We want a driverless pallet stacker in the catalogue. It goes through system integrators to mid-sized warehouses and factories that can't staff their night shifts. It has to fetch Euro pallets (EN 13698-1, 1,200 × 800 × 144 mm, entered from the short end), carry them and stack them. Some loads stand on closed-bottom pallets, some on low conveyors, and many stand side by side with hardly a gap. Rated load is 1,200 kg at a 600 mm load centre, sometimes 100 mm off to one side. Lift is 2,844 mm, reached with full load within 20 seconds. Travel at least 1.5 m/s on level, dry indoor concrete.

Customers' buildings set the rest. It drives through doors 2.8 m high, is at most 1,100 mm wide and 1,900 mm long up to the front face of the forks, and turns within a 1.9 m radius. The truck itself may weigh 2.5 t. Goods along the aisles stand up to 2.2 m high and it still has to know where it is. People walk there too, so ISO 3691-4 applies. It runs on 24 V like the rest of our range and should get through two shifts, charging itself in the pauses. If it gets stuck, somebody must be able to take it over and walk it out.

Reckon with 150 a year. This is a mid-priced truck: buyers compare offers, but they pay for one that doesn't stand still. We're a steel fabrication and machine shop. There is money for a few hand-sized moulds, not for big dies, and two fitters with a crane build each truck.

## Design

**What the load and the building ask**

The load's middle lies 600 mm ahead of the fork face, so it tries to tip the truck over its front wheels. At full lift it also bends the mast, and 100 mm of offset adds 1,200 × 9.81 × 0.1 = 1.18 kN·m sideways. The forks must rise higher than the door. The navigation sensor must look over 2.2 m of goods and still pass under 2.8 m.

| Choice | Alternative | Why it loses | Taken |
|---|---|---|---|
| Carrying the tipping moment | legs under or beside the pallet | closed bottoms, conveyors and close neighbours leave them no way in | ballast behind the front axle |
| Mast | one stage | 2,844 mm of lift puts the carriage's upper rollers at 3.3 m, so fixed uprights miss the door | two stages, 1,992 mm when down |
| Cylinders | one in the middle | it would stand where a scanner must look out under the raised forks | two, outside the uprights |
| Drive | two fixed driven wheels at the tail | with fixed front rollers they scrub in every turn | one driven, steered wheel |
| Navigation laser | on the mast | it would rise and sway with the load | on a fixed gantry |

**Balancing 1,200 kg without legs**

The front axle stands 85 mm behind the fork face, so the load's lever is 685 mm. Load and forks tip with 1,200 × 0.685 + 117 × 0.47 = 877 kg·m. Against them:

- four steel slabs under the battery: 451 × 0.926 = 418 kg·m
- six wings in the rear corners: 238 × 1.27 = 302 kg·m
- the 288 kg battery: 288 × 0.926 = 267 kg·m

That is 987 kg·m before chassis and drive count. The wings alone keep 302 / 1.27 = 238 kg on the drive wheel, which needs it for grip. I estimate that some 600 kg stays on the drive wheel at rated load, to be weighed.

The other 2,700 kg rests on four polyurethane rollers, 85 × 105 mm, about 6.6 kN each on two 6205 bearings. Each pair shares a 25 mm axle of 42CrMo4 held at both ends. With the load 100 mm off centre one pair takes 13.2 + 1.18 / 0.482 = 15.7 kN. That bends its axle with about 600 N·m, or 600,000 / 1,534 = 390 MPa.

**Lifting twice the stroke**

Leaf chains run from the fixed mast over pulleys on the inner mast to the carriage, so 1,422 mm of stroke gives 2,844 mm of lift. The rams therefore push double: 2 × (1,200 + 220) × 9.81 + 130 × 9.81 = 29.1 kN, with estimated masses for carriage and mast. Two 40 mm pistons at 125 bar give 31.4 kN, and relief is at 140 bar. At 12 L/min they rise 80 mm/s and the forks 160 mm/s.

A chain carries 7 kN and holds 44 kN. A 35 mm ram, 1,533 mm long, buckles at about 65 kN (pinned ends) against 17.6 kN at relief. Each ram meets the head plate through a spherical seat, which keeps bending out of the rod.

At full lift the inner mast's guides are only 398 mm apart. Load and forks bend it with 11.8 × 0.803 + 1.15 × 0.59 = 10.2 kN·m, shared by two channels of 51 cm³, which gives 100 MPa. The offset load presses 1.18 / 0.333 = 3.5 kN on an acetal side pad of 86 × 150 mm, or 0.3 MPa. Welded masts vary by more than the guides may play, so pads and rollers are set with 0.5 mm shims.

**Turning on the spot**

The drive wheel steers ±90°, so the truck can pivot about the middle of its front axle. The worst turning load is unladen and standing still, with an estimated 1,300 kg on the wheel: 1,300 × 9.81 × 0.6 × 0.0255 = 195 N·m. The steering motor gives 1.27 × 40 × 4.8 × 0.85 = 207 N·m, and 400 at peak. Gear and pinion need 174 mm centres, so the ring's seat and the reducer's bore are milled in one set-up in the drive plate before it is welded in.

Traction gives 9.5 × 24 × 0.93 = 212 N·m, or 1.67 kN at the tread. Rolling at 2 % of 3,300 kg takes 0.65 kN.

**Seeing, stopping and taking over**

Two scanners guard the rear corners, one hangs from the gantry as a curtain, and one looks out under the forks. A stop opens the contactor, drops the brake and shuts the lowering valve through two relays in series.

For hand use there is a tiller. It only sends commands, so it needs no linkage to the wheel, and a gas spring returns it upright.

**Power and cables**

A 24 V, 375 Ah battery holds 9 kWh. Traction and pump are limited to 300 A together. Charging pads on the flank take 150 A. A flat battery leaves the brake on, so a capped socket below the pads takes a service battery on a hand cart. Its 35 mm² leads join behind the battery switch, the plus through the 160 A charging fuse. By tiller the truck is held to 1 m/s, where the drive's rated 1.67 kN takes 1,670 / (0.75 × 24) = 93 A at an estimated 75 % efficiency. Its peak of 500 N·m would take 500 / 0.127 / (0.75 × 24) = 219 A, so by tiller the traction controller is limited to 93 A. Steering and control are fused at 50 and 15 A, which makes 158 A at most. Lifting would overload that fuse and has to wait. The traction motor's leads have a slack loop over the steered unit. The carriage cable runs in its own groove of a chain pulley, and a sprung slider takes up 35 mm of chain wear. Oil hoses stay on the fixed part.

**Pieces for 150 trucks a year**

| Pieces | Material | Process and what it asks |
|---|---|---|
| Chassis plates, 10–20 mm | S355 | laser-cut, welded; axle bores reamed in line afterwards |
| Skirt, bumper, control box | S235 | laser-cut and bent |
| Ballast | S235 | flame-cut, drilled; plain outlines |
| Uprights | S355 | sawn mast channel |
| Carriage bars | S355 | sawn, then lip and notches milled to ISO 2328 |
| Barrel, gland, piston, ram | S355, cast iron, ductile iron, chromed shaft steel | honed tube, turned bar, sawn rod |
| Steering gear and pinion | 42CrMo4 | turned and hobbed |
| Hood, box cover | ABS | vacuum-formed on cheap tools, then routed |
| Tiller shells, pod cover | PC-ABS | injection-moulded, 1.5° draft; a bought head is to replace them |
| Guide pads | acetal | sawn strip with thread inserts |
| Posts, beam | S235 | sawn box section |

Forks, chains, mast rollers, wheel gearbox, motors, hydraulic unit, battery, scanners and controllers are bought.

**Building it with two fitters and a crane**

1. Weld the chassis; fit the rollers, and the drive unit from below.
2. Lower in the ballast; mount pump and power electrics on the rear bulkhead.
3. Build and shim the mast aside, then hang it in and bolt it to the front bulkhead with eight M16.
4. Add charging pads and service battery socket, the prewired gantry and box, and the bumper.
5. Lower in the battery; hang the forks; fit covers and tiller.

The battery lifts out under its lid. The wheel nuts are reached through an 80 mm window in the skirt.

**Check against the brief**

The model that follows does not yet have the bought tiller head and the keyed bypass asked for below, which holds up its release.

| Target | Verdict |
|---|---|
| 1,200 kg at 600 mm | balances on paper; stability to be tested on a tilt table |
| 100 mm off centre | guide pads met, 0.3 MPa on acetal that bears some 10 and 4 MPa on bronze that bears some 20; stability to be tested |
| Lift 2,844 mm | met, 2 × 1,422 |
| Lift within 20 s | not shown: 17.9 s at 12 L/min, but friction may use up the pump's 8 % in hand |
| 1.5 m/s | the drive meets it by calculation, 1.66 m/s; stopping from there takes 1.66² / (2 × 0.9) = 1.5 m once the brake grips, and more forks first, so the scanners' fields at that speed are to be tested |
| 2.8 m door | met, 2,500 mm with the mast down |
| Width 1,100 mm | met, 979 mm over the scanner guards |
| 1,900 mm to the fork face | met, 1,721 mm with the tiller up |
| Radius 1.9 m | met, 1.68 m to a scanner guard |
| 2.5 t | met by estimate, 2,100 kg; to be weighed |
| See over 2.2 m | met with the mast down; the laser's head starts at 2,445 mm |
| Euro, closed-bottom and close-set pallets, low conveyors | blades fit: at 1,200 mm they end with a pallet that sits against their heels, where 1,300 mm ones would reach 100 mm past it and could lift and drop a load that stands there; lowered they lie 45–85 mm up, within the 22–100 mm open under the pallet's cross boards; sideways they have only 22 mm to the outer blocks, so the truck's aim is to be tested; low conveyors are met, as the toes end 32 mm behind the fork face |
| 24 V | met |
| Two shifts | not shown: 9,000 Wh / 16 h = 560 W, while driving at 1.5 m/s takes 650 × 1.5 / 0.75 = 1,300 W; use, pauses and whether the battery takes 150 A are to be worked out, then tested |
| ISO 3691-4 | to be tested, once the safety functions' performance levels are worked out |
| Walked out by hand | met by tiller while the battery has charge; without power the brake stays on, so a 24 V socket on the left flank lets a service battery drive it out with the truck's own battery switched off, which is met by calculation, 158 A on a 160 A fuse; a faulty scanner or stop circuit also holds the brake on, and the keyed bypass that this needs isn't in the model yet |
| Tooling | missed in part: of three moulds only the pod cover's is hand-sized, as the tiller shells are some 375 mm wide, and at 150 a year they are the hardest tools to pay back; hood and box cover also need two large but simple forming tools; the tiller head must be bought complete, which saves all three moulds but costs more per truck, its room beside the posts at full lock is to be checked, and the buyer is to be asked whether the two forming tools may stay |
| Middle price | not costed |
| Two fitters, 150 a year | hours per truck still to be reckoned |
| Doesn't stand still | not shown; lives of the wearing parts to be calculated |

Trade-offs, some of them still open:

- Lowered forks cover the front scanner, so travel forks first is held to 0.3 m/s. The same limit holds above 400 mm of lift. With the scanner covered the truck drives forks first only in operating hazard zones marked to ISO 3691-4; elsewhere the forks first rise 300 mm. That puts a pallet's underside at 85 + 300 − 100 = 285 mm, clear of the scanner's top at 197 mm.
- A raised mast hides a strip of the laser's view. Before release the hidden angle must be worked out, and at each site landmarks chosen outside it.
- Only the drive wheel brakes. With 600 kg on it, grip allows about 600 × 9.81 × 0.5 / 3,300 = 0.9 m/s². Forks first, braking takes weight off it and this drops; how far must be calculated, and the speed forks first cut to suit.
- There is no tilt or side shift; the truck itself must line up.
- The pump has only 8 % of force in hand at 125 bar, on estimated masses and without friction. This stays open: friction must be added and the pump's flow at 140 bar confirmed, or a stronger unit bought.

design.py (build123d, millimetres) builds the pieces and their assembly, and ends with product, the parts list, where each made piece names the folder of its shop programs. Its other words: bodies: what moves as one, the first standing still; joins: how the copies of a body hold; joints: a tree, each at 0 in the pose drawn; stops: copies that meet at the end of a range; loops: pins that close a linkage; couples: gears, screws, belts and cables; rolls: how it runs on the floor; springs: their two ends; cables: drawn only; order: each copy with the way it comes from, and how far; show: about six seconds of the product at work; along: threaded on before the wire is fixed; carries: the load of its use; yearly: how many are made in a year; spec: the ratings, loads, sizes and flows of such a product; turn: leaves its place by turning; drives: what moves each axis; tools: tool points with their payload; unit: two parts of one bought reducer or screw. Part 1 of 7:

FILE: design.py
"""Driverless counterbalanced pallet stacker: 1200 kg at 600 mm, 2844 mm of lift, 24 V.

x runs across the truck, +y toward the forks, z up."""
from bisect import bisect
from functools import cache
from itertools import accumulate
from math import acos, asin, atan2, cos, degrees, hypot, pi, radians, sin, sqrt, tan

from build123d import *


X, Y, Z = Vector(1, 0, 0), Vector(0, 1, 0), Vector(0, 0, 1)
SIDES = (-1, 1)
CLEAR = {3: 3.4, 4: 4.5, 5: 5.5, 6: 6.6, 8: 9, 10: 11, 12: 13.5, 16: 17.5}  # clearance holes
PITCH = {3: 0.5, 4: 0.7, 5: 0.8, 6: 1, 8: 1.25, 10: 1.5, 12: 1.75, 16: 2}  # coarse threads

# ---- Chassis: plates are drawn in the truck's own (y, z), (x, z) or (x, y) ----
HALF = 400
FLOOR_Z, FLOOR_T, FLOOR_NOSE = 35, 10, 1240
DECK = FLOOR_Z + FLOOR_T
PANEL_T, WALL_T, SKIRT_T = 2, 10, 6
WALL_X = HALF - PANEL_T - WALL_T
SKIRT_END, SEAM_Y, WALL_END, PANEL_END = 92, 548, 1153, 1178
WALL_TOP = [(WALL_END, 883), (SEAM_Y, 920), (330, 934), (SKIRT_END, 938)]
DECK_SLOPE = degrees(atan2(WALL_TOP[1][1] - WALL_TOP[0][1], WALL_END - SEAM_Y))
WALL_WINDOWS = [(260, 470, 380, 860), (660, 975, 160, 820)]
SPANNER_NOTCH = (1100, WALL_END + 20, 272, 412)  # opens the cylinder's hose union behind the front panel
FRONT_PANEL_SCREWS = [(589, 882), (1144, 722), (1112, 102), (625, 62)]
REAR_PANEL_SCREWS = [(522, 748), (508, 77), (228, 115)]
REAR_PANEL_TOP, PANEL_GAP = 900, 12
TAIL_Y, TAIL_X, CORNER_Y, CORNER_R = -203, 95, -143, 85
TAIL_ANGLE = degrees(atan2(CORNER_Y - TAIL_Y, HALF - TAIL_X))
SKIRT_TOP, SKIRT_RISE, HORN_TOP = 283, 88, 860
NUT_WINDOW_Z, NUT_WINDOW_D = 180, 80  # reaches the wheel nuts
JACK_HOLE, SKIRT_HOLE = (53, 195), (25, 750)
SKIRT_SEAM = (-66, 2, 125)  # ahead of each rolled corner: place, width, top
REAR_BULK_Y, REAR_BULK_T = 205, 12
MID_BULK_Y, MID_BULK_T = 511, 10
FRONT_BULK_T, FRONT_BULK_TOP = 15, 800
WELL_X, WEB_T = 181, 10
PLATE_Z, PLATE_T = 325, 20
PLATE_TOP = PLATE_Z + PLATE_T
PLATE_RELIEF = (-55, 70, 2, 5)  # where the welds end beside the reducer's bore, and the gaps to web and bulkhead beyond
TOE_T, TOE_END, TOE_LOW, TOE_TOP, TOE_STEP = 20, 1343, 22, 92, 110
TOE_INNER = 110
TOE_RIB_H = (30, 85)  # at the mid and at the front bulkhead
TOE_XS = (-WALL_X, -TOE_INNER - TOE_T, TOE_INNER, WALL_X - TOE_T)
LID_TOP, LID_T, LID_R, LID_NECK = 961, 3, 6, 346
LID_SCREWS = [(s * 200, y) for y in (REAR_BULK_Y + REAR_BULK_T / 2, MID_BULK_Y + MID_BULK_T / 2) for s in SIDES]
LID_VENTS, LID_VENT_W, LID_VENT_L, LID_VENT_PITCH = 18, 10, 250, 40  # 445 cm2 for the charging gas
AIR_INLETS = [(-378, -320, 320, 710), (320, 378, 320, 550)]
LEAD_NOTCH_W, LEAD_NOTCH_Z, LEAD_NOTCH_R = 70, 915, 12  # for the battery's leads
COWL_HALF, COWL_SLANT, COWL_FOOT, COWL_H, COWL_T, COWL_YS = 175, 25, 15, 15, 2, (-5, 150)
FAN_AT, FAN_W, FAN_H, FAN_SCREW = (0, 75), 120, 25, 52.5  # under the cowl
FAN_SLOTS, FAN_SLOT_W, FAN_SLOT_L, FAN_SLOT_PITCH = 9, 8, 88, 12
DECK_LID_T, DECK_LID_L = 5, 540
DECK_LID_SCREWS = [(s * (WALL_X + WALL_T / 2), y) for y in (60, 480) for s in SIDES]
HOSE_X, HOSE_Z = 335, 580
LOOM_X, LOOM_Z, LOOM_WAY = 362, 700, 24
SCANNER_CABLE_X, SCANNER_CABLE_Z, SCANNER_CABLE_HOLE = 51, 196, 18
PLUG_WAY = 28  # its grommet passes the nose scanner's plug

# ---- Ballast and battery ----
SLAB_T, SLABS, SLAB_W, SLAB_L, SLAB_HOLE = 65, 4, 770, 288, 12
BAY_Y = (REAR_BULK_Y + REAR_BULK_T + MID_BULK_Y) / 2
SLAB_BOLTS = [(s * 352, t * 90) for s in SIDES for t in SIDES]
WING_X, WING_W, WING_T, WINGS = 290, 184, 80, 3
WING_BOLTS = (-50, 140)
BALLAST_TOP = DECK + SLABS * SLAB_T
BATTERY = (624, 284, 627)  # DIN 43535 B tray
STOP_LEG, STOP_T, STOP_L = 60, 8, 250
SLAB_STUD_L = 295

# ---- Wheels and steering ----
DRIVE_Y, WHEELBASE = 20, 1270
LOAD_Y = DRIVE_Y + WHEELBASE
WHEEL_D, WHEEL_W, STUD_R, STUDS = 254, 102, 50, 5
AXLE_Z = WHEEL_D / 2
LOAD_D, LOAD_W = 85, 105
BEARING_D, BEARING_OD, BEARING_W = 25, 52, 15  # 6205
BEARING_PRESS = 0.025  # the middle of N7, as the outer rings turn; the bearings have C3 play for it
BEARING_SEAT = BEARING_OD - BEARING_PRESS
RING_OD, RING_W = 32, 4
LOAD_XS = [s * (TOE_INNER + TOE_T + RING_W + LOAD_W / 2 + k * (LOAD_W + RING_W)) for s in SIDES for k in (0, 1)]
COLLAR_W = WALL_X - TOE_INNER - 2 * (TOE_T + RING_W + LOAD_W)
AXLE_L = WALL_X + WALL_T - TOE_INNER
GEARBOX_TOP, LAYSHAFT_X, HELICAL_RATIO, BEVEL_RATIO = 292, 85, 3.2, 7.5
MODULE, GEAR_TEETH, PINION_TEETH, BACKLASH = 3, 96, 20, 0.2
GEAR_W, GEAR_FLANGE = 30, 8
SLEW_ID, SLEW_MID, SLEW_OD, SLEW_H = 176, 217, 262, 22
SLEW_INNER_R, SLEW_OUTER_R, SLEW_BOLTS = 97, 120, 8
SLEW_SEAT, SPIGOT_H = 2, 4  # the ring's seat in the drive plate, and the gearbox's spigot for gear and motor
STEER_ANGLE, STEER_RATIO, STEER_FLANGE, STEER_PILOT = 135, 40, 37, 70
STEER_R = MODULE * (GEAR_TEETH + PINION_TEETH) / 2
STEER_AT = (STEER_R * cos(radians(STEER_ANGLE)), DRIVE_Y + STEER_R * sin(radians(STEER_ANGLE)))
PINION_BORE, KEY_W, KEY_L, KEY_DEEP = 20, 6, 22, 2.8
MOTOR_D, MOTOR_H, MOTOR_BOLT_R = 170, 268, 74
BRAKE_D, BRAKE_H, BRAKE_BOLT_R = 126, 45, 56
HOME_R, SECTOR_ANGLE = 140, 15  # two more sensors on the home sensor's circle tell left, straight and right
HOME_AT = (HOME_R, DRIVE_Y)
SECTORS_AT = [(HOME_R * cos(radians(SECTOR_ANGLE)), DRIVE_Y + s * HOME_R * sin(radians(SECTOR_ANGLE))) for s in SIDES]
PEG_D, PEG_L, PEG_OUT = 16, 25, 15
CAM_ANGLE, CAM_DEEP, CAM_PEG_R = 51 * 360 / GEAR_TEETH, 7, 141  # a step in the gear's top: the home sensor reads its end, and a peg stops both ends at 92 degrees
CAM_PEG = (CAM_PEG_R * cos(radians(CAM_ANGLE / 2)), DRIVE_Y - CAM_PEG_R * sin(radians(CAM_ANGLE / 2)))

# ---- Hood: drawn on its rim plane, x across, y up the rim, z rearward ----
RIM_Y, RIM_Z, RIM_LEAN = -73, 285, 4.6
HOOD_T, HOOD_SHEET, HOOD_FACE = 3.5, 5, 40
HOOD_XS = (0, 110, 240, 300)
HOOD_ROWS = [  # height at the middle and at the corner, half width, depth at each of HOOD_XS and at the corner
    (-70, -70, 398, (124, 123, 96, 84, 64)),
    (20, 40, 398, (131, 130, 104, 93, 73)),
    (50, 116, 398, (134, 133, 109, 99, 78)),
    (59, 130, 398, (134, 133, 109, 99, 78)),
    (66, 138, 398, (123, 122, 101, 96, 76)),
    (112, 160, 398, (40, 40, 44, 80, 66)),
    (150, 200, 398, (40, 40, 40, 76, 62)),
    (300, 300, 397, (40, 40, 40, 60, 50)),
    (410, 410, 396, (40, 40, 40, 40, 38)),
    (540, 540, 393, (40, 40, 40, 40, 36)),
    (625, 600, 382, (40, 40, 40, 40, 34)),
    (660, 646, 338, (40, 40, 40, 40, 26)),
]
NICHE_X, NICHE_TOP = 84, 182
HOOD_HEM = [(420, 0), (392, 0), (380, -4), (330, -6), (186, -8), (100, 56), (NICHE_X, 60), (NICHE_X, NICHE_TOP, 60)]
CONSOLE_V, CONSOLE_DEEP, CONSOLE_T, CONSOLE_FLOOR, CONSOLE_WEB = 555, 18, 30, 4, 22
CONSOLE_HALF, CONSOLE_HIGH, CONSOLE_FLANGE, CONSOLE_GAP = 258, 64, 7, 0.7
CONSOLE_ITEMS = [(-215, 8), (-125, -10), (0, 0)]  # key switch, service socket, battery gauge
RIB_X = WELL_X + WEB_T / 2
HOOD_REST_V = 185  # where the hood lies on its ribs
DISH_AT, DISH_TILT, DISH_D, DISH_SLOPE = (90, 94), 60, 16, 24  # the seats of two screws on the belt's shelf: height and depth
BELT_WASHER = (5.3, 15, 1.2)

# ---- Tiller ----
TILLER_Y, PIVOT_Z, TILLER_DOWN = -152, 412, 65
TILLER_SWING, STEER_LOCK = 75, 90  # at full lock the handle stays 40 mm off the posts; the wheel steers 1.2 degrees for each of the tiller's
SWIVEL_ID, SWIVEL_MID, SWIVEL_OD, SWIVEL_H = 35, 66, 95, 14  # crossed roller ring
SWIVEL_INNER_R, SWIVEL_OUTER_R = 24, 41
SPINDLE_D, SPINDLE_FLANGE, FOOT_T = 16, 2, 10
SPINDLE_TIP, SPINDLE_FLAT, SPINDLE_FLAT_L = SWIVEL_H + PLATE_T + 18, 7, 19  # the flat turns the angle sensor
FOOT_Z = PLATE_TOP + SWIVEL_H + 1 + SPINDLE_FLANGE
EAR_X, EAR_T, EAR_R = 46.2, 20, 42
EAR_DROP = PIVOT_Z - FOOT_Z - FOOT_T
ARM_W, ARM_D, ARM_T, ARM_R, ARM_TAIL, ARM_L = 90, 50, 3, 8, 16, 525
ARM_BACK = 8  # the arm's middle behind its pivot
ARM_SLIT = (12, 18)  # in the rear wall, for the gas spring's lug: width, and end over the pivot
PIN_D, PIN_TAP, BUSH_OD, BUSH_PRESS = 16, 18, 18, 0.04
PIN_HALF = EAR_X + EAR_T + 0.3
ARM_STOP_T, ARM_STOP_H, ARM_STOP_V = 12, 16, 20
BUFFER = (70, 16, 5)
SWING_PEG_R = 58
SWING_PEG_ANGLE = radians(TILLER_SWING) + 2 * asin(PEG_D / 2 / SWING_PEG_R)
SWING_PEGS = [(s * SWING_PEG_R * sin(SWING_PEG_ANGLE), TILLER_Y + SWING_PEG_R * cos(SWING_PEG_ANGLE)) for s in SIDES]
CAP_D, CAP_T, CAP_RIM, CAP_CROWN = 76, 10, 4, (23, 60)  # the crown's corner and its radius
GAS_CRANK, GAS_ANGLE, GAS_TOP = 20.5, 118, 200  # the gas spring's foot, rearward from above the pivot, and its eye up the arm
GAS_FOOT = (-GAS_CRANK * sin(radians(GAS_ANGLE)), GAS_CRANK * cos(radians(GAS_ANGLE)))
GAS_L = hypot(-ARM_BACK - GAS_FOOT[0], GAS_TOP - GAS_FOOT[1])
GAS_ROD_D, GAS_TUBE_D, GAS_STROKE, GAS_SPARE = 10, 22, 50, 2  # it has that much stroke to spare when the arm lies on its buffer
GAS_TUBE_L, GAS_NECK, GAS_GUIDE, GAS_PISTON, GAS_EYE_W = 105, 20, 15, (18, 10), 10
CLEVIS_PIN, CLEVIS_W, GAS_LUG_T, GAS_LUG_R = 8, 16, 8, 9  # DIN 71752 clevis 8 x 16
CROSS_PIN_D, CROSS_PIN_HALF, CROSS_SLEEVE_L = 12, ARM_W / 2 - ARM_T - 0.1, 36.5
HEAD_LEAN, HEAD_T, HEAD_WALL, SHELL_SEAM, DRAFT = 10, 40, 3, 0.1, 1.5
NECK = [(0.3, 45, 25.4, 8), (30, 50, 23, 12), (75, 62, 18, 13)]  # height, half width, half thickness, corner
POD_HALF, POD_FROM, POD_TOP, POD_BACK, POD_FRONT = 40, 140, 288, 28, 46
POD_SEAM_V, POD_SEAM_DEEP = 238, 0.6
HEAD_OUTLINE = [(44, 24), (58, 62, 50), (168, 112, 75), (192, 238, 30), (60, 272), (60, 240), (156, 214, 16), (140, POD_FROM, 40)]
POD_OUTLINE = [(POD_HALF, POD_FROM - 25, 12), (POD_HALF, POD_TOP, 10)]
POD_COVER_OUTLINE = [(16, 90, 12), (POD_HALF, POD_FROM - 8, 20), POD_OUTLINE[1]]
THROTTLE_V, WING_D, BELLY_OFF, BELLY_TRAVEL = 254, 62, 18, 4
TILLER_BUTTONS, TILLER_BUTTON_HOLE = [(-18, 188), (18, 188), (0, 156)], 12.5  # lower, lift and horn
TONGUE_T, PILOT, THROTTLE_SEAT = 8, 3.5, 34
HEAD_SCREWS = [(s * 21, y) for y in (18, 60) for s in SIDES]
GRIP_SCREWS = [(s * 167, 190) for s in SIDES]
POD_SCREWS = [(s * 22, 165) for s in SIDES]
THROTTLE_SCREWS = [(s * 20, 214) for s in SIDES]

LIFT, RAISED = 2844, 840
STROKE, MAST_UP = LIFT / 2, RAISED / 2
MAST_Y, OUTER_X, INNER_X = 1172, 341, 300
OUTER_W, OUTER_H, OUTER_T, OUTER_L = 120, 38, 15, 1895
INNER_W, INNER_H, INNER_T, INNER_L = 114, 35, 12, 1900
MAST_BACK = MAST_Y - OUTER_W / 2
INNER_Z = DECK + 5 + MAST_UP
HEAD_Z, HEAD_PLATE_T, HEAD_BACK = INNER_Z + INNER_L, 30, -129
HEAD_RIB_W, HEAD_RIB_T, HEAD_RIB_Y = 50, 12, -32  # on top of the head plate, from upright to upright
ROLLER_D, ROLLER_W, ROLLER_GAP, ROLLER_STUB = 89.6, 20, 4.5, 25
FOOT_ROLLER_V = 55
HEAD_ROLLER_D, HEAD_ROLLER_W, HEAD_ROLLER_STUD, HEAD_ROLLER_Z = 62, 29, 24, 1925  # on the outer mast, 1820 mm over the lowered foot rollers
HEAD_ROLLER_Y = MAST_Y + (INNER_W + HEAD_ROLLER_D) / 2 + 0.2
SHIM_T, SHIMS, GUIDE_PLAY = 0.5, 5, 0.5  # each guide pad is set to that play with up to twice as many shims
ROLLER_SHIMS, ROLLER_SHIM_BORE = 2, 25  # DIN 988; none to four under each pad set a pair of rollers to that play between the webs
ROLLER_PAD_D, ROLLER_PAD_T, ROLLER_PAD_SINK, ROLLER_PAD_TAP = 35, 12, 5, 11
ROLLER_PAD_SEAT = OUTER_X - OUTER_T - INNER_X - GUIDE_PLAY / 2 - ROLLER_PAD_T - ROLLER_SHIMS * SHIM_T
SIDE_PAD_W, SIDE_PAD_H, SIDE_PAD_Z, SIDE_PAD_SCREWS = 86, 150, 1860, (33, 59)  # 3.5 kN, from 1200 kg set 100 mm off centre, give 0.3 MPa
SIDE_PAD_T = OUTER_X - OUTER_T - INNER_X - SHIMS * SHIM_T - GUIDE_PLAY
BACK_PAD_W, BACK_PAD_X, BACK_PAD_SEAT, BACK_PAD_SCREWS = 30, 282, 20, [(0, 25), (0, 45)]  # in a notch of the top tie
BACK_PAD_T = BACK_PAD_SEAT + (OUTER_W - INNER_W) / 2 - SHIMS * SHIM_T - GUIDE_PLAY
INSERT_D, INSERT_L, SINK_D = 10, 14, 13.6  # the pads' M6 inserts, and the countersink of their screws
TIE_T, TIE_H, TIE_ZS = 20, 100, (180, 750)
TIE_BOLTS = (-270, -190, 190, 270)
FRONT_BULK_Y = MAST_BACK - TIE_T
TOP_TIE_Z, TOP_TIE_H, TOP_TIE_D, TOP_TIE_HALF = 1758, 55, 45, 355
EYE_T, EYE_HALF, EYE_RISE, EYE_D, EYE_R = 15, 66, 49, 60, 46
INNER_TIE_T, INNER_TIE_H, INNER_TIE_V = 15, 80, 120
DOUBLER_W, DOUBLER_T, DOUBLER_X = 50, 20, 331
TOP_DOUBLER, FOOT_DOUBLER = (1770, 205), (TOE_STEP, 660)  # from, length
TOP_DOUBLER_W, TOP_DOUBLER_D = 35, 50
TOP_DOUBLER_AT = (OUTER_X - OUTER_H + TOP_DOUBLER_W / 2, MAST_BACK + OUTER_W + TOP_DOUBLER_D / 2)
CHAIN_X, CHAIN_D, CHAIN_R, PULLEY_Y, PULLEY_DROP = 218, 12, 45, 1129, 53
PULLEY_X, PULLEY_W, PULLEY_D, CORD_X = 202, 42, 95, 238
TREAD_W = 24  # between the pulley's flanges
PULLEY_BEARING_OD, PULLEY_BEARING_W = 62, 17  # 6305
CORD_D, CORD_HOLE, CLAMP_H, CLAMP_SCREW_Y = 6, 9, 14, 14
SLIDER_W, SLIDER_H, SLIDER_ENDS, SLIDER_PINS = 14, 20, (-9, 58), (32, 50)  # the cable's tensioner, from the cable outward
SLIDER_PIN_D, SLIDER_PIN_L, SLIDER_TAKE_UP = 8, 100, 35  # the chains may wear by 2 %
CORD_SPRING_WIRE, CORD_SPRING_D, CORD_SPRING_COILS, CORD_SPRING_FREE, CORD_SPRING_L = 1, 11, 22, 105, 70  # 16 N as fitted
HANGER_T, HANGER_R, HANGER_DROP = 20, 42, 62
HANGER_X = PULLEY_X - RING_W - HANGER_T
PULLEY_Z = HEAD_Z - PULLEY_DROP
PULLEY_PIN_L = HANGER_T + 2 * (RING_W + PULLEY_BEARING_W) - 0.5
WASHER_T, PULLEY_PIN_TAP = 3, 22
ANCHOR_RISE, ANCHOR_HEAD, ANCHOR_L = 22, 25, 145
YOKE_ANCHOR_RISE = ANCHOR_RISE + SLIDER_TAKE_UP  # the carriage's anchors are drawn down as the chains wear
CHAIN_PITCH, CHAIN_PIN, ANCHOR_PIN_V = 12.7, 5.1, 17  # BL444
LINK_END = ANCHOR_PIN_V + CHAIN_PITCH + CHAIN_D / 2
HEAD_HOLE, HEAD_HOLE_AT = 30, (55, -77)
WIRE_AT = (-152, 1103)
GUARD_T, GUARD_HALF, GUARD_GAP, GUARD_X = 4, 350, 16, 331
GUARD_ZS, GUARD_SCREW_ZS = (900, 1670, 1895), [975 + 184 * k for k in range(4)]
TOP_GUARD_X = 300
CAMERA_AT, CAMERA_T, CAMERA_SCREW_ZS = (401, 1545), 4, (1450, 1495)
SLOW_LIFT, TOP_LIFT = 400, 2700  # the forks' lifts at which the inner upright's foot leaves the two mast switches
SWITCH_ZS, SWITCH_XS = [INNER_Z + (lift - RAISED) / 2 for lift in (SLOW_LIFT, TOP_LIFT)], (311, 331)
SWITCH_WINDOW = (245, 348, SWITCH_ZS[0] - 18, SWITCH_ZS[0] + 18)  # in the front bulkhead, for the lower switch and its lead
NOSE_SCANNER_Y = 1187  # between the uprights, it looks out under the raised forks

# ---- Lift cylinders ----
RAM_X, RAM_D, BARREL_D, BARREL_T = 370, 35, 50, 5
SEAT_Z, SEAT_W, SEAT_D, SEAT_HOLE = 320, 45, 50, 16
CYL_FOOT_H, CYL_SPIGOT, PORT_Z, PORT_D = 45, 8, 22, 16.66  # G3/8 port
PORT_Y, PORT_FLAT, OIL_ROOM = 3.5 - BARREL_D / 2, 28, (34, 1.5)  # the port's sealing face, and the room under the seated piston
BARREL_Z, BARREL_L = SEAT_Z + CYL_FOOT_H, 1475
BARREL_SPIGOT_D, BARREL_SPIGOT_L, SPIGOT_PLAY = 49.4, 10, 0.04  # ground true to the honed bore, it centres the head
CYL_HEAD_D, CYL_HEAD_H, CYL_THROAT, GLAND_THREAD, GLAND_THREAD_L, GLAND_H = 56, 32, 40.6, 45, 20, 30
GLAND_SEAT_D, GLAND_PILOT_L = 40.4, 10  # ground in the barrel's mouth with the spigot, it centres the gland's nose
GLAND_PILOT_D = GLAND_SEAT_D - 0.05
GLAND_Z, GLAND_L = BARREL_Z + BARREL_L - GLAND_PILOT_L, GLAND_PILOT_L + CYL_HEAD_H
GLAND_NOSE = GLAND_L - GLAND_THREAD_L
PISTON_Z, PISTON_D = BARREL_Z + CYL_SPIGOT + MAST_UP, BARREL_D - 2 * BARREL_T - 0.4
PISTON_L = GLAND_Z - STROKE - BARREL_Z - CYL_SPIGOT
BALL_D, BALL_R, BALL_H, CONE_H, BALL_SEAT_H = 30, 22, 5.3, 6.2, 8.8  # DIN 6319 C and D for M16, between ram and head plate
RAM_SCREW_D, RAM_SCREW_L, RAM_HOLE, RAM_SHIM = 16, 40, 20, (17, 24, 1)  # the ram's end floats 2 mm each way and 0.2 mm in length
RAM_TOP = HEAD_Z - BALL_SEAT_H
PISTON_STUD, RAM_L = 22, RAM_TOP - PISTON_Z - PISTON_L
SEAL_GROOVE, WIPER_GROOVE = (32, 8, 15), (42, 63, 68)  # diameter, from, to
STRIP_T, STRIP_W, PISTON_STRIP_V, GLAND_STRIP_V = 1.5, 9.7, 20, 50  # guide strips
GLAND_PITCH, HEAD_CONE_L, HEAD_RELIEF = 1.5, 6, 4  # the cone runs from the thread's core to the throat
BARREL_LEAD, RAM_LEAD = (1, 15), (1.8, 15)  # length and angle of the lead-ins for seal and wiper
STRAP_ZS, STRAP_T, STRAP_EAR, STRAP_SCREW_Y = (1140, 1810), 15, 20, 40

# ---- Carriage, ISO 2328 class 2B: origin on the bars' front face, at the foot of the lower bar ----
CARRIAGE_Y, CARRIAGE_H, CARRIAGE_HALF, FORK_DROP = 1335, 407, 390, 152
CARRIAGE_Z = DECK + FORK_DROP + RAISED
TOE_PLATE_END = CARRIAGE_Y - 5  # the forks' heels pass the toe plates wherever they hang on the bars
BAR_T, BAR_H = 40, 150
LIP_T, LIP_H, LIP_ANGLE = 16, 13, 20  # ISO 2328 class 2: the lip's top, its height and its back flank
LIP_ROOT = LIP_T + LIP_H * tan(radians(LIP_ANGLE))
NOTCH_W, NOTCH_PITCH, NOTCHES = 16, 76, 9
BAR_END_X, BAR_SCREW_X, BAR_SCREW_V = 368, 40, 25
FORK_STOPS = [(s * 378, -30) for s in SIDES]  # screw heads behind the lips stop the hooks
CHEEK_T, CARRIAGE_ROLLERS = 15, (-95, 273)
CHEEK_X = INNER_X - INNER_H - 3 - CHEEK_T
YOKE_V, YOKE_T, YOKE_W = 100, 20, 56
FORK_X, FORK_W, FORK_T, FORK_L, FORK_H = 3 * NOTCH_PITCH, 100, 40, 1200, 622
GROOVE_W, GROOVE_DEEP, GROOVE_LID, GROOVE_R, GROOVE_OUT = 8, 6, 2, 22, 355  # closed cable channel
TIP_POCKET, TIP_SCREWS = (46, 24, 14), (14, 32)
HOOK_W, HOOK_D, HOOK_H, HOOK_TOOTH, LOCK_Y, LOCK_THREAD = 90, 35, 38, 12, -12, 18
HOOK_PLAY = 0.5
SENSOR_PLATE_T, SENSOR_PLATE_XS, MODULE_AT = 6, (-125, 50), (-40, 20)
PALLET_SENSOR_AT = (-40, FORK_T + 30 - FORK_DROP - CARRIAGE_H / 2)  # 30 mm over the blades, it faces the middle block and board of a Euro pallet, EN 13698-1
PALLET_LEAD_BEND = 46  # behind the bars; the lowered lead turns up short of the nose scanner

# ---- Gantry and control box ----
POST_X, POST_Y, POST_W, POST_D, POST_T = 375, 35, 50, 100, 4
POST_Z, POST_TOP = 785, 1925
POST_BACK = POST_Y - POST_D / 2
POST_FOOT, POST_FOOT_Z, POST_FOOT_L = (40, 60), 600, 260
POST_SCREWS = [(50, 765), (50, 630)]
BEAM_W, BEAM_T, POST_CAP_T = 40, 3, 8
BEAM_Y, BEAM_Z = POST_BACK + BEAM_W / 2, POST_TOP - BEAM_W
BOX_SCREW_YS, LOOM_HOLE = (5, 65), 30
BUTTON_ZS, LAMP_Z, STOP_Z, BUTTON_SCREW_ZS = (1548, 1486, 1424), 1365, 1303, (1252, 1608)
BUTTON_PANEL_T, BUTTON_THREAD, BUTTON_NECK = 4, 22, 16
BUTTON_HOLE, BUTTON_NOTCH = 22.5, (3.2, 13)  # IEC 60947-5-1 cut-out
CONTACT_BLOCK, BUTTON_WINDOW = (30, 40, 36), (32, 1275, 1580)
POST_COVER_T, POST_COVER_ZS, POST_COVER_SCREW_ZS = 2, (885, 1045), (897, 1033)
FIN_W, FIN_D, FIN_ZS, FIN_SCREW_ZS = 25, 28, (930, 1026), (955, 980)
POST_TOP_SCREW_ZS, BEAM_FACE_SCREW_X = (1860, 1905), -227
HAND_HOLE, TRUNK_Z = (28, 915, 1015), 925
BOX_Z, BOX_T, BOX_H, BOX_FRONT, BOX_BACK = POST_TOP + POST_CAP_T, 3, 400, 122, -26
BOX_PATH = [(85, 0), (BOX_FRONT, 79), (BOX_FRONT, BOX_H - 30), (95, BOX_H)]
COVER_T, COVER_SHEET, COVER_R, COVER_CREASE, COVER_BROW = 3.6, 5, 8, 115, 44
KNOB_X, KNOB_V = 296, 45
DRAIN_X, DRAIN_V = 227, 32
ROOF_LIP_HALF, ROOF_LIP_L, COVER_PEG, COVER_PEG_X, COVER_PEG_OUT, COVER_PEG_HOLE = 300, 26, (10, 6), 220, 14, 12  # the cover hangs on the roof's lip
VENT_X, VENT_W, VENT_VS, FILTER_T = 198, 28, (203, 313), 4
ROOF_Y, TOWER_X, AERIAL_X = 48, 288, 144
LASER_LEG, LASER_PLATE_T, LASER_LEGS, LASER_SCREWS = 50, 4, (66, 30), (30, 30)
DISPLAY, DISPLAY_AT, DISPLAY_TILT, VESA = (190, 140, 28), (-203, 22, 1678), 11, 75
DISPLAY_LEADS_Z = 1535
SPOT_X, SPOT_Z, SPOT_BACK, SPOT_TILT, BRACKET_T = -262, 1856, 34, 22, 4  # the spot falls 4.6 m from the truck
CURTAIN_AT, CURTAIN_TILT = (297, -62, 1822), 25
SCANNER, SCANNER_SCREW, SCANNER_PLUG_V = (102, 105, 152), 36, 30
SOCKET_L, SOCKET_THREAD_L, PLUG_D, PLUG_L, PLUG_ELBOW = 12, 9, 15, 44, (20, 30)  # M12 x 1 to IEC 61076-2-101
MOUNT, MOUNT_T = (-345, 345, 105, 325), 6
RIVET_HOLE, RIVET_L, RIVET_PLAIN = {5: 7, 6: 9}, 14, 6
COMPUTER_AT, RAIL_AT, BOARD_AT = (-215, 215), (40, 215), (255, 215)
BOARD, BOARD_HOLES, STANDOFF_H = (130, 90, 1.6), (60, 40), 12
RAIL_L, RAIL_SCREW_X = 200, 90
SPOT_CABLE, LASER_CABLE_X, BOX_HOLE, POST_HOLE = (SPOT_X, 60), -190, 14, 22
LASER_SOCKET_YS = (-12, 12)  # Ethernet and supply

# ---- Bumper and charging pads ----
BUMPER_T, BUMPER_FROM, BUMPER_TURN, BUMPER_FACE, BUMPER_CORNER_Y = 6, 25, 38, 132, -155
BUMPER_NOSE = (135, -254)
BUMPER_LOW, BUMPER_TOP, BUMPER_PEAK = 113, 252, 272
BUMPER_SCREWS = [(8, 148), (8, 195)]
BUMPER_SLOT = (120, 8, 100)  # place, width, height
KNEE_HOLE, KNEE_HOLE_AT, KNEE_SLOT_AT = 24, (33, 132), 138  # from the knee
BUMPER_GAP, BUMPER_WEB_END, STRUT_L = 0.5, -120, 39.5  # web and struts lean on the skirt after that gap
POD_W, POD_D, POD_T, POD_ZS = 116, 146, 4, (122, 233)
SCANNER_OUT, SCANNER_Z = 78, 226
PLUG_WINDOW = (70, 54)  # behind each floor scanner, for its plug and the fingers on its nut
FENDER_Z, FENDER_T, FENDER_HALF, FENDER_SCREW_X = 52, 20, 74, 20
CHARGE_AT, CHARGE_SIZE, CHARGE_T = (12, 467), 136, 35
PAD_H, PAD_T, PAD_SCREW_X, CHARGE_SCREW_X = 36, 10, 48, 52
PAD_V = (CHARGE_SIZE - PAD_H) / 2
TERMINAL_D, TERMINAL_L, LUG_T, LUG_DROP, LUG_L = 18, 55, 3, 20, 28
LINK_AT, LINK = (30, 624), (86, 172, 45)
LINK_PORTS = [(0, -59), (-26, -59), (-13, -37)]  # pad, fuse and control lead
RESCUE_AT, RESCUE_SIZE, RESCUE_NECK = (30, 340), (70, 60, 40), (44, 30)  # the service battery's socket, and its neck through the skirt

# ---- Drive bay: places on the rear bulkhead as (x, z) ----
COOLER, COOLER_Z = (344, 240, 8), 785
CONTROLLER_X, CONTROLLER_SCREWS = 86, (66, 92)
BAY_X = -285
PLUG_Z, FUSE_Z, CONTACTOR_Z, STEER_DRIVE_Z, CONVERTER_Z = 820, 728, 628, 515, 380
BAY_SCREW_X = 48
FLANGE_SCREWS = [(s * BAY_SCREW_X, 0) for s in SIDES]
POWER_D, POWER_OUT = 15, 70  # 70 mm2 leads, and the depth of the units that they link
ISOLATOR_AT, ISOLATOR, ISOLATOR_KNOB_AT, JUNCTION_AT = (-220, 890), (70, 50, POWER_OUT), (-234, 165), (290, 900)
HORN_AT, PUMP_AT, PUMP_SCREWS = (110, 560), (290, HOSE_Z), (68, 18)
PUMP_OUT = 85
TANK = (-90, 74, -95, 80, -240, -14)  # holds 5.8 litres, of which the cylinders take 3.6
MAST_IO_AT = (60, 640)


# ======== Drawing helpers ========
def outline(points):
    """The face inside the points; a third number rounds that corner."""
    corners = []
    for k, p in enumerate(points):
        here = Vector(*p[:2])
        a, b = ((Vector(*points[j % len(points)][:2]) - here).normalized() for j in (k - 1, k + 1))
        if len(p) == 3 and p[2]:
            half = acos(a.dot(b)) / 2
            corners.append((here + a * (p[2] / tan(half)), here + (a + b).normalized() * (p[2] / sin(half) - p[2]), here + b * (p[2] / tan(half))))
        else:
            corners.append((here,))
    edges = []
    for corner, following in zip(corners, corners[1:] + corners[:1]):
        if len(corner) == 3:
            edges.append(Edge.make_three_point_arc(*corner))
        if (corner[-1] - following[0]).length > 1e-6:
            edges.append(Edge.make_line(corner[-1], following[0]))
    face = Face(Wire(edges))
    return face if face.normal_at().Z > 0 else -face


def mirrored(half):
    """The points of a right half, followed by their mirror image."""
    return half + [(-p[0], *p[1:]) for p in reversed(half) if p[0]]


def oblong(x0, x1, y0, y1, r=0):
    return outline([(x0, y0, r), (x1, y0, r), (x1, y1, r), (x0, y1, r)])


def inset(path, t):
    """The open path moved t to its left."""
    ways = [(Vector(*b[:2]) - Vector(*a[:2])).normalized() for a, b in zip(path, path[1:])]
    lefts = [Vector(-w.Y, w.X) for w in ways[:1] + ways + ways[-1:]]
    return [tuple(Vector(*p[:2]) + (a + b) * (t / (1 + a.dot(b))))[:2] for p, a, b in zip(path, lefts, lefts[1:])]


def bent(path, t, r=None):
    """The section of a sheet t thick that lies left of the path; r, or a point's third number, is the inner radius."""
    other = inset(path, t)
    near, far = [path[0][:2]], [other[0]]
    for a, p, b, q in zip(path, path[1:], path[2:], other[1:]):
        radius = p[2] if len(p) == 3 else r or t
        left = (p[0] - a[0]) * (b[1] - p[1]) > (p[1] - a[1]) * (b[0] - p[0])
        near.append((*p[:2], radius + t * left))
        far.append((*q, radius + t * (not left)))
    return outline(near + [path[-1][:2], other[-1]] + far[::-1])


def corners(x, y):
    return [(s * x, t * y) for s in SIDES for t in SIDES]


def circle_of(r, count, start=0):
    return [(r * cos(radians(start + 360 * k / count)), r * sin(radians(start + 360 * k / count))) for k in range(count)]


def shifted(points, x, y):
    return [(p[0] + x, p[1] + y) for p in points]


def facing(point, way):
    """A place at the point whose z points that way."""
    return Plane(Vector(point), z_dir=way).location


def along(x):
    """The place of a plate that stands along the truck, its thickness toward +x."""
    return Plane.YZ.offset(x).location


def across(y):
    """The place of a plate that stands across the truck, its thickness toward the rear."""
    return Plane.XZ.offset(-y).location


def on(place, spots, z, way=Z):
    """Places at these spots and height of another place."""
    return [place * facing((*p, z), way) for p in spots]


def holes(d, spots):
    """Through holes along z."""
    with Locations(*spots):
        Hole(d / 2)


def keyed_holes(spots, z0, z1):
    """Cut-outs for 22 mm devices, with the notch that keeps them from turning."""
    holes(BUTTON_HOLE, spots)
    w, reach = BUTTON_NOTCH
    for x, y in spots:
        block(x, x + reach, y - w / 2, y + w / 2, z0, z1, mode=Mode.SUBTRACT)


def rod(d, length, starts, way=Z, mode=Mode.ADD):
    with Locations(*[facing(p, way) for p in starts]):
        Cylinder(d / 2, length, align=(Align.CENTER, Align.CENTER, Align.MIN), mode=mode)


def drill(d, depth, starts, way=-Z):
    rod(d, depth, starts, way, Mode.SUBTRACT)


def pointed(d, depth, start, way, core=None):
    """A blind hole that ends in its drill's point."""
    r = (core or d) / 2
    spin([(0, 0), (d / 2, 0), (d / 2, depth), *[(r, depth)] * bool(core), (0, depth + r * tan(radians(31)))], facing(start, way), Mode.SUBTRACT)


def block(x0, x1, y0, y1, z0, z1, r=0, mode=Mode.ADD):
    """A block whose edges along z are rounded by r."""
    extrude(Pos(0, 0, z0) * oblong(x0, x1, y0, y1, r), z1 - z0, dir=Z, mode=mode)


def spin(profile, place=Pos(), mode=Mode.ADD):
    """Revolves (radius, z) points about the z of the place."""
    revolve(place * Plane.XZ.location * outline(profile), Axis.Z.located(place), mode=mode)


def sleeve(bore, d, z0, z1, c=0.5):
    """The profile of a bush or pin with chamfered ends."""
    outside = [(d / 2 - c, z0), (d / 2, z0 + c), (d / 2, z1 - c), (d / 2 - c, z1)]
    return outside + ([(bore / 2 + c, z1), (bore / 2, z1 - c), (bore / 2, z0 + c), (bore / 2 + c, z0)] if bore else [(0, z1), (0, z0)])


def hexagon(flats, z0, z1, mode=Mode.ADD):
    extrude(Pos(0, 0, z0) * outline(circle_of(flats / sqrt(3), 6)), z1 - z0, dir=Z, mode=mode)


def gear_face(teeth):
    """A spur gear of 20 degree involute teeth, one of them on +x."""
    pitch_r = MODULE * teeth / 2
    base, tip, root = pitch_r * cos(radians(20)), pitch_r + MODULE, pitch_r - 1.25 * MODULE
    unwound = lambda r: tan(acos(min(base / r, 1))) - acos(min(base / r, 1))
    half = lambda r: (pi * MODULE / 2 - BACKLASH) / (2 * pitch_r) + unwound(pitch_r) - unwound(r)
    radii = [max(base, root) + (tip - max(base, root)) * (k / 5) ** 1.5 for k in range(6)]
    edges = []
    for k in range(teeth):
        at = lambda r, turn: Vector(r * cos(2 * pi * k / teeth + turn), r * sin(2 * pi * k / teeth + turn))
        edges += [Edge.make_spline([at(r, s * half(r)) for r in radii]) for s in SIDES]
        edges += [Edge.make_line(at(root, s * half(root)), at(base, s * half(root))) for s in SIDES if base > root]
        edges.append(Edge.make_three_point_arc(at(tip, -half(tip)), at(tip, 0), at(tip, half(tip))))
        edges.append(Edge.make_three_point_arc(at(root, half(root)), at(root, pi / teeth), at(root, 2 * pi / teeth - half(root))))
    return Face(Wire(edges))


def faired(points, times):
    """A row of points whose corners are cut that many times."""
    for _ in range(times):
        points = [points[0], *(a + (b - a) * f for a, b in zip(points, points[1:]) for f in (0.25, 0.75)), points[-1]]
    return points


def smoothed(points, count):
    """That many points, evenly spaced on the fair curve of a row of points."""
    points = faired(points, 3)
    run = [0, *accumulate((b - a).length for a, b in zip(points, points[1:]))]
    spots = [(min(bisect(run, s := run[-1] * k / (count - 1)), len(run) - 1), s) for k in range(count)]
    return [points[i - 1] + (points[i] - points[i - 1]) * ((s - run[i - 1]) / (run[i] - run[i - 1])) for i, s in spots]


# ======== Datums of the groups ========
HOOD = Pos(0, RIM_Y, RIM_Z) * Rot(90 - RIM_LEAN, 0, 0)
CONSOLE = HOOD * Pos(0, CONSOLE_V, HOOD_FACE - HOOD_T)
DISHES = [Pos(s * RIB_X, *DISH_AT) * Rot(-DISH_TILT, 0, 0) for s in SIDES]  # on the hood
DECK_LID = Pos(0, *WALL_TOP[1]) * Rot(-DECK_SLOPE, 0, 0)
BAY = across(REAR_BULK_Y)
DRIVE = Pos(0, DRIVE_Y, 0)
WHEEL = DRIVE * Pos(0, 0, AXLE_Z) * Rot(0, -90, 0)
MOTOR = DRIVE * Pos(0, 0, GEARBOX_TOP)
STEERING = Pos(*STEER_AT, PLATE_TOP)
PINION = Pos(*STEER_AT, GEARBOX_TOP) * Rot(0, 0, STEER_ANGLE + 180 / PINION_TEETH)
SWIVEL = Pos(0, TILLER_Y, PLATE_TOP)
PIVOT = Pos(0, TILLER_Y, PIVOT_Z)
ARM = PIVOT * Pos(0, -ARM_BACK)
GAS = PIVOT * Pos(0, *GAS_FOOT) * Rot(-degrees(acos((GAS_TOP - GAS_FOOT[1]) / GAS_L)), 0, 0)
HEAD = ARM * Pos(0, 0, ARM_L) * Rot(90 - HEAD_LEAN, 0, 0)
BELLY = HEAD * Pos(0, POD_TOP) * Rot(-DRAFT, 0, 0) * Pos(0, 0, -BELLY_OFF) * Rot(-90, 0, 180)
CARRIAGE = Pos(0, CARRIAGE_Y, CARRIAGE_Z)
FORKS = [CARRIAGE * Pos(0, 0, -FORK_DROP) * along(s * FORK_X - FORK_W / 2) for s in SIDES]
CYLINDERS = [Pos(s * RAM_X, MAST_Y, 0) for s in SIDES]
PULLEYS = [facing((s * PULLEY_X, PULLEY_Y, PULLEY_Z), X * s) for s in SIDES]
LOAD_WHEELS = [facing((x, LOAD_Y, LOAD_D / 2), X) for x in LOAD_XS]
BOX = Pos(0, 0, BOX_Z)
BOX_WALL = BOX * across(BOX_FRONT - BOX_T - MOUNT_T)
COVER = BOX * across(BOX_BACK - 1)
ROOF = BOX * Pos(0, ROOF_Y, BOX_H)
SCREEN = Pos(*DISPLAY_AT) * Rot(90 + DISPLAY_TILT, 0, 0)
CURTAIN = Pos(*CURTAIN_AT) * Rot(90 - CURTAIN_TILT, 0, 0)
SPOT = Pos(SPOT_X, SPOT_BACK, SPOT_Z) * Rot(90 + SPOT_TILT, 0, 0)
NOSE_SCANNER = Pos(0, NOSE_SCANNER_Y, DECK) * Rot(0, 0, 180)
BUTTON_PANELS = [Pos(s * POST_X, 0, 0) * across(POST_BACK) for s in SIDES]
CHARGE = Plane((-HALF, *CHARGE_AT), x_dir=-Y, z_dir=-X).location
CHARGE_LINK = Plane((-HALF, *LINK_AT), x_dir=-Y, z_dir=-X).location
RESCUE = Plane((-HALF, *RESCUE_AT), x_dir=-Y, z_dir=-X).location
BUMPER_KNEE = (HALF + BUMPER_T - BUMPER_FACE * cos(radians(BUMPER_TURN)), BUMPER_CORNER_Y - BUMPER_FACE * sin(radians(BUMPER_TURN)))
PODS = [Pos(s * (HALF + BUMPER_T + BUMPER_KNEE[0]) / 2, (BUMPER_CORNER_Y + BUMPER_KNEE[1]) / 2, 0) * Rot(0, 0, s * BUMPER_TURN) for s in SIDES]
SKIRT_PATH = mirrored([(TAIL_X, TAIL_Y, 6), (HALF, CORNER_Y, CORNER_R - SKIRT_T), (HALF, SKIRT_END)][::-1])[::-1]
BUMPER_PATH = mirrored([(HALF + BUMPER_T, BUMPER_FROM), (HALF + BUMPER_T, BUMPER_CORNER_Y), BUMPER_KNEE, BUMPER_NOSE])[::-1]


def spot(place, x=0, y=0, z=0):
    """A point of a place, in the truck's coordinates."""
    return (place * Pos(x, y, z)).position


def skirt_inside(x):
    """The y of the skirt's inner face on its slanted stretch."""
    return TAIL_Y + SKIRT_T / cos(radians(TAIL_ANGLE)) + (abs(x) - TAIL_X) * tan(radians(TAIL_ANGLE))


def rim_y(z):
    return RIM_Y + (z - RIM_Z) * tan(radians(RIM_LEAN))


# ======== Chassis weldment ========
def floor_wing(gap):
    """The rear corner of the floor, that gap inside the skirt."""
    x = HALF - SKIRT_T - gap
    drop = gap / cos(radians(TAIL_ANGLE))
    return [(WELL_X + WEB_T + gap, skirt_inside(WELL_X + WEB_T + gap) + drop), (x, skirt_inside(x) + drop, CORNER_R - SKIRT_T - gap)]


@cache
def make_floor_plate():
    half = [(WELL_X + WEB_T, REAR_BULK_Y), *floor_wing(0), (HALF - SKIRT_T, SKIRT_END), (WALL_X, SKIRT_END), (WALL_X, FLOOR_NOSE)]
    with BuildPart() as part:
        extrude(outline(mirrored(half)), FLOOR_T)
        holes(10, shifted(SLAB_BOLTS, 0, BAY_Y) + [(s * WING_X, y) for s in SIDES for y in WING_BOLTS])
        with Locations(*on(Pos(0, NOSE_SCANNER_Y), corners(SCANNER_SCREW, SCANNER_SCREW), 0, -Z)):
            CounterSinkHole(CLEAR[5] / 2, 5.7, counter_sink_angle=90)
    return part.part


def toe_nose(end):
    return [(FLOOR_NOSE + 15, TOE_LOW), (end, TOE_LOW, 20), (end, TOE_TOP, 20)]


@cache
def make_side_wall():
    with BuildPart() as part:
        with BuildSketch():
            add(outline([(SKIRT_END, FLOOR_Z), (FLOOR_NOSE, FLOOR_Z), *toe_nose(TOE_END), (WALL_END, TOE_TOP, 8), *WALL_TOP]))
            add([oblong(*window, 40) for window in WALL_WINDOWS] + [oblong(*SPANNER_NOTCH, 15)], mode=Mode.SUBTRACT)
        extrude(amount=WALL_T)
        holes(8, FRONT_PANEL_SCREWS + REAR_PANEL_SCREWS)
        holes(BEARING_D, [(LOAD_Y, LOAD_D / 2)])
        lid_holes = [spot(DECK_LID, *p) for p in DECK_LID_SCREWS[::2]]
        drill(5, 14, [(p.Y, p.Z, WALL_T / 2) for p in lid_holes], (-sin(radians(DECK_SLOPE)), -cos(radians(DECK_SLOPE)), 0))
    return part.part

@cache
def make_toe_plate():
    with BuildPart() as part:
        extrude(outline([(FRONT_BULK_Y, DECK), (FLOOR_NOSE, DECK), (FLOOR_NOSE, FLOOR_Z), *toe_nose(TOE_PLATE_END), (1222, TOE_TOP), (1200, TOE_STEP), (FRONT_BULK_Y, TOE_STEP)]), TOE_T)
        holes(BEARING_D, [(LOAD_Y, LOAD_D / 2)])
        drill(8, TOE_TOP - LOAD_D / 2, [(LOAD_Y, TOE_TOP, TOE_T / 2)], -Y)
    return part.part


@cache
def make_toe_rib():
    """Carries an inner toe's moment back to the mid bulkhead."""
    rear, front = MID_BULK_Y + MID_BULK_T, FRONT_BULK_Y - FRONT_BULK_T
    with BuildPart() as part:
        extrude(outline([(rear, DECK), (front, DECK), (front, DECK + TOE_RIB_H[1]), (rear, DECK + TOE_RIB_H[0])]), WEB_T)
    return part.part


@cache
def make_stop_peg():
    """Ends the turn of the steering and of the tiller."""
    with BuildPart() as part:
        rod(PEG_D, PEG_L, [(0, 0, 0)])
    return part.part


@cache
def make_skirt():
    horn = POST_BACK - 1
    with BuildPart() as part:
        section = Pos(0, 0, FLOOR_Z) * bent(SKIRT_PATH, SKIRT_T)
        extrude(section, SKIRT_TOP - FLOOR_Z)
        side = outline([(rim_y(SKIRT_TOP) + 2, SKIRT_TOP), (SKIRT_END, SKIRT_TOP), (SKIRT_END, POST_Z), (horn, POST_Z), (horn, HORN_TOP), (rim_y(HORN_TOP) + 2, HORN_TOP)])
        for x in (-HALF, HALF - SKIRT_T):
            extrude(along(x) * side, SKIRT_T)
        # the tail rises to the drive plate, under the tiller
        extrude(Pos(0, 0, SKIRT_TOP) * bent(mirrored([(TAIL_X + 4, TAIL_Y + 4 * tan(radians(TAIL_ANGLE))), (TAIL_X, TAIL_Y, 6)])[::-1], SKIRT_T), PLATE_TOP - SKIRT_TOP)
        for s in SIDES:
            slant = Pos(s * TAIL_X, TAIL_Y, 0) * Rot(0, 0, s * TAIL_ANGLE) * across(SKIRT_T)
            extrude(slant * outline([(s * 3, SKIRT_TOP), (s * SKIRT_RISE, SKIRT_TOP), (s * 5, PLATE_TOP), (s * 3, PLATE_TOP)]), SKIRT_T)
            drill(SCANNER_CABLE_HOLE, SKIRT_T, [spot(slant, s * SCANNER_CABLE_X, SCANNER_CABLE_Z)], spot(slant, z=1) - spot(slant))
            for d, spots in ((CLEAR[10], POST_SCREWS + BUMPER_SCREWS), (18, [JACK_HOLE]), (CLEAR[6], [SKIRT_HOLE])):
                drill(d, SKIRT_T, [(s * HALF, *p) for p in spots], X * -s)
        y, w, top = SKIRT_SEAM
        block(-HALF, HALF, y, y + w, FLOOR_Z, top, mode=Mode.SUBTRACT)
        drill(NUT_WINDOW_D, SKIRT_T, [(0, TAIL_Y, NUT_WINDOW_Z)], Y)
        drill(6, SKIRT_T, [spot(CHARGE, s * CHARGE_SCREW_X) for s in SIDES], X)
        drill(26, SKIRT_T, [spot(CHARGE, 0, s * PAD_V) for s in SIDES], X)
        drill(CLEAR[5], SKIRT_T, [spot(CHARGE_LINK, 26, s * 60) for s in SIDES], X)
        drill(SCANNER_CABLE_HOLE, SKIRT_T, [spot(CHARGE_LINK, *p) for p in LINK_PORTS], X)
        drill(RESCUE_NECK[0] + 1, SKIRT_T, [spot(RESCUE)], X)
        drill(6, SKIRT_T, [spot(RESCUE, *p) for p in FLANGE_SCREWS], X)
    return part.part


def bulkhead_outline():
    shoulder = WALL_TOP[1][1] - 5
    return outline(mirrored([(WALL_X, DECK), (WALL_X, shoulder), (LID_NECK, LID_TOP - LID_T)]))


def lead_notch(grow, top):
    half, foot = LEAD_NOTCH_W / 2 + grow, LEAD_NOTCH_Z - grow
    return Pos(BAY_X, 0) * outline(mirrored([(half, foot, LEAD_NOTCH_R + grow), (half, top)]))


BAY_SCREWS = [(BAY_X + s * BAY_SCREW_X, z) for z in (PLUG_Z, FUSE_Z, CONTACTOR_Z, STEER_DRIVE_Z, CONVERTER_Z) for s in SIDES]
BAY_SCREWS += [(ISOLATOR_AT[0], ISOLATOR_AT[1] + s * BAY_SCREW_X) for s in SIDES] + shifted(FLANGE_SCREWS, *JUNCTION_AT)
COOLER_SCREWS = [p for s in SIDES for p in shifted(corners(*CONTROLLER_SCREWS), s * CONTROLLER_X, 0)]


@cache
def make_rear_bulkhead():
    with BuildPart() as part:
        with BuildSketch():
            add(bulkhead_outline())
            add(lead_notch(0, LID_TOP + 20), mode=Mode.SUBTRACT)
        extrude(amount=REAR_BULK_T)
        holes(LOOM_WAY, [(HOSE_X, HOSE_Z), (LOOM_X, LOOM_Z)])
        holes(6, shifted(COOLER_SCREWS, 0, COOLER_Z) + BAY_SCREWS + [(HORN_AT[0], HORN_AT[1] + 58)])
        holes(10, shifted(corners(*PUMP_SCREWS), *PUMP_AT))
        drill(5, 14, [(x, LID_TOP - LID_T, REAR_BULK_T / 2) for x, _ in LID_SCREWS[:2]], -Y)
    return part.part


@cache
def make_mid_bulkhead():
    with BuildPart() as part:
        with BuildSketch():
            add(bulkhead_outline())
            add([oblong(*inlet, 12) for inlet in AIR_INLETS], mode=Mode.SUBTRACT)
        extrude(amount=MID_BULK_T)
        holes(LOOM_WAY, [(LOOM_X, LOOM_Z)])
        holes(22.5, [(HOSE_X, HOSE_Z)])
        drill(5, 14, [(x, LID_TOP - LID_T, MID_BULK_T / 2) for x, _ in LID_SCREWS[:2]], -Y)
    return part.part


@cache
def make_front_bulkhead():
    port = SEAT_Z + PORT_Z
    with BuildPart() as part:
        with BuildSketch():
            add(outline(mirrored([(WALL_X, DECK), (WALL_X, port - 20), (RAM_X - 20, port - 20, 15), (RAM_X - 20, port + 20, 15), (WALL_X, port + 20), (WALL_X, FRONT_BULK_TOP)])))
            add([oblong(-240, 240, 300, 560, 50), oblong(*SWITCH_WINDOW, 8)], mode=Mode.SUBTRACT)
        extrude(amount=FRONT_BULK_T)
        holes(CLEAR[16], [(x, z) for x in TIE_BOLTS for z in TIE_ZS])
        holes(6, shifted(FLANGE_SCREWS, *MAST_IO_AT))
        holes(PLUG_WAY, [(0, DECK + SCANNER_PLUG_V)])
    return part.part


@cache
def make_well_web():
    with BuildPart() as part:
        extrude(oblong(skirt_inside(WELL_X + WEB_T), REAR_BULK_Y, FLOOR_Z, PLATE_Z), WEB_T)
        extrude(outline([(-200, SKIRT_TOP - 5), (-172, SKIRT_TOP - 5), (-135, PLATE_Z), (-200, PLATE_Z)]), WEB_T, mode=Mode.SUBTRACT)
    return part.part


@cache
def make_drive_plate(stock=0):
    """The ring's seat and the reducer's bore set the steering gears' centres; the blank has that much stock in the bore."""
    tail, side = TAIL_Y + SKIRT_T, WELL_X + WEB_T
    x, y, web_gap, bulk_gap = PLATE_RELIEF
    left, front = web_gap - WELL_X, REAR_BULK_Y - bulk_gap
    with BuildPart() as part:
        extrude(outline(mirrored([(TAIL_X - 2, tail), (TAIL_X + 15, -160), (side, -118), (side, REAR_BULK_Y)])), PLATE_T)
        extrude(outline([(-side, y), (left, y, 6), (left, front, 10), (x, front, 4), (x, REAR_BULK_Y), (-side, REAR_BULK_Y)]), PLATE_T, mode=Mode.SUBTRACT)
        holes(SLEW_ID, [(0, DRIVE_Y)])
        holes(CLEAR[8], shifted(circle_of(SLEW_INNER_R, SLEW_BOLTS, 22.5), 0, DRIVE_Y))
        drill(SLEW_MID, SLEW_SEAT, [(0, DRIVE_Y, 0)], Z)
        holes(STEER_PILOT - 2 * stock, [STEER_AT])
        holes(6, shifted(corners(STEER_FLANGE, STEER_FLANGE), *STEER_AT))
        holes(22, [(0, TILLER_Y)])
        holes(5, shifted(circle_of(SWIVEL_OUTER_R, 4, 45), 0, TILLER_Y))
        holes(12, [HOME_AT, *SECTORS_AT])
        holes(PEG_D, [*SWING_PEGS, CAM_PEG])
        drill(4, 12, [(s * 26, TILLER_Y, 0) for s in SIDES], Z)
    return part.part


@cache
def make_hood_rib():
    """Stands on the drive plate and carries the hood and its console."""
    inner = HOOD_FACE - HOOD_T
    back = inner - CONSOLE_DEEP
    flat = lambda v, h: tuple(spot(HOOD, 0, v, h))[1:]
    top = flat(CONSOLE_V + 80, back)
    seat = lambda y, z=0: tuple(spot(HOOD * DISHES[1], 0, y, z - HOOD_T))[1:]
    foot = flat(60, back)[0]
    rear = [(foot - 28, PLATE_TOP), seat(-9, -22), seat(-9), seat(9), (*flat(DISH_AT[0] + 14, back), 12), flat(HOOD_REST_V - 35, back), flat(HOOD_REST_V - 12, inner), flat(HOOD_REST_V + 12, inner), flat(HOOD_REST_V + 35, back), (*top, 10)]
    with BuildPart() as part:
        extrude(outline(rear + [(REAR_BULK_Y, top[1]), (REAR_BULK_Y, top[1] - 22), (top[0] + 24, top[1] - 22, 20), (foot + 26, PLATE_TOP)]), WEB_T)
        drill(5, 16, [(*seat(0), WEB_T / 2)], Vector(seat(0, -1)) - Vector(seat(0)))
        drill(5, 16, [(*flat(CONSOLE_V, back), WEB_T / 2)], (cos(radians(RIM_LEAN)), -sin(radians(RIM_LEAN)), 0))
    return part.part


# ======== Ballast ========
@cache
def make_ballast_slab():
    with BuildPart() as part:
        extrude(oblong(-SLAB_W / 2, SLAB_W / 2, -SLAB_L / 2, SLAB_L / 2, 20), SLAB_T)
        holes(SLAB_HOLE, SLAB_BOLTS)
    return part.part


@cache
def make_ballast_wing():
    inner, outer = shifted(floor_wing(7), -WING_X, 0)
    with BuildPart() as part:
        extrude(outline([(*inner, 10), (WING_W / 2, outer[1], CORNER_R - 13), (WING_W / 2, REAR_BULK_Y - 7, 15), (inner[0], REAR_BULK_Y - 7, 15)]), WING_T)
        holes(SLAB_HOLE, [(0, y) for y in WING_BOLTS])
    return part.part


@cache
def make_battery_stop():
    with BuildPart() as part:
        extrude(outline([(0, 0), (STOP_LEG, 0), (STOP_LEG, STOP_T), (STOP_T, STOP_T), (STOP_T, STOP_LEG), (0, STOP_LEG)]), STOP_L / 2, both=True)
        drill(CLEAR[10], STOP_T, [(x - BATTERY[0] / 2 - 2, STOP_T, y) for x, y in SLAB_BOLTS[2:]], -Y)
    return part.part
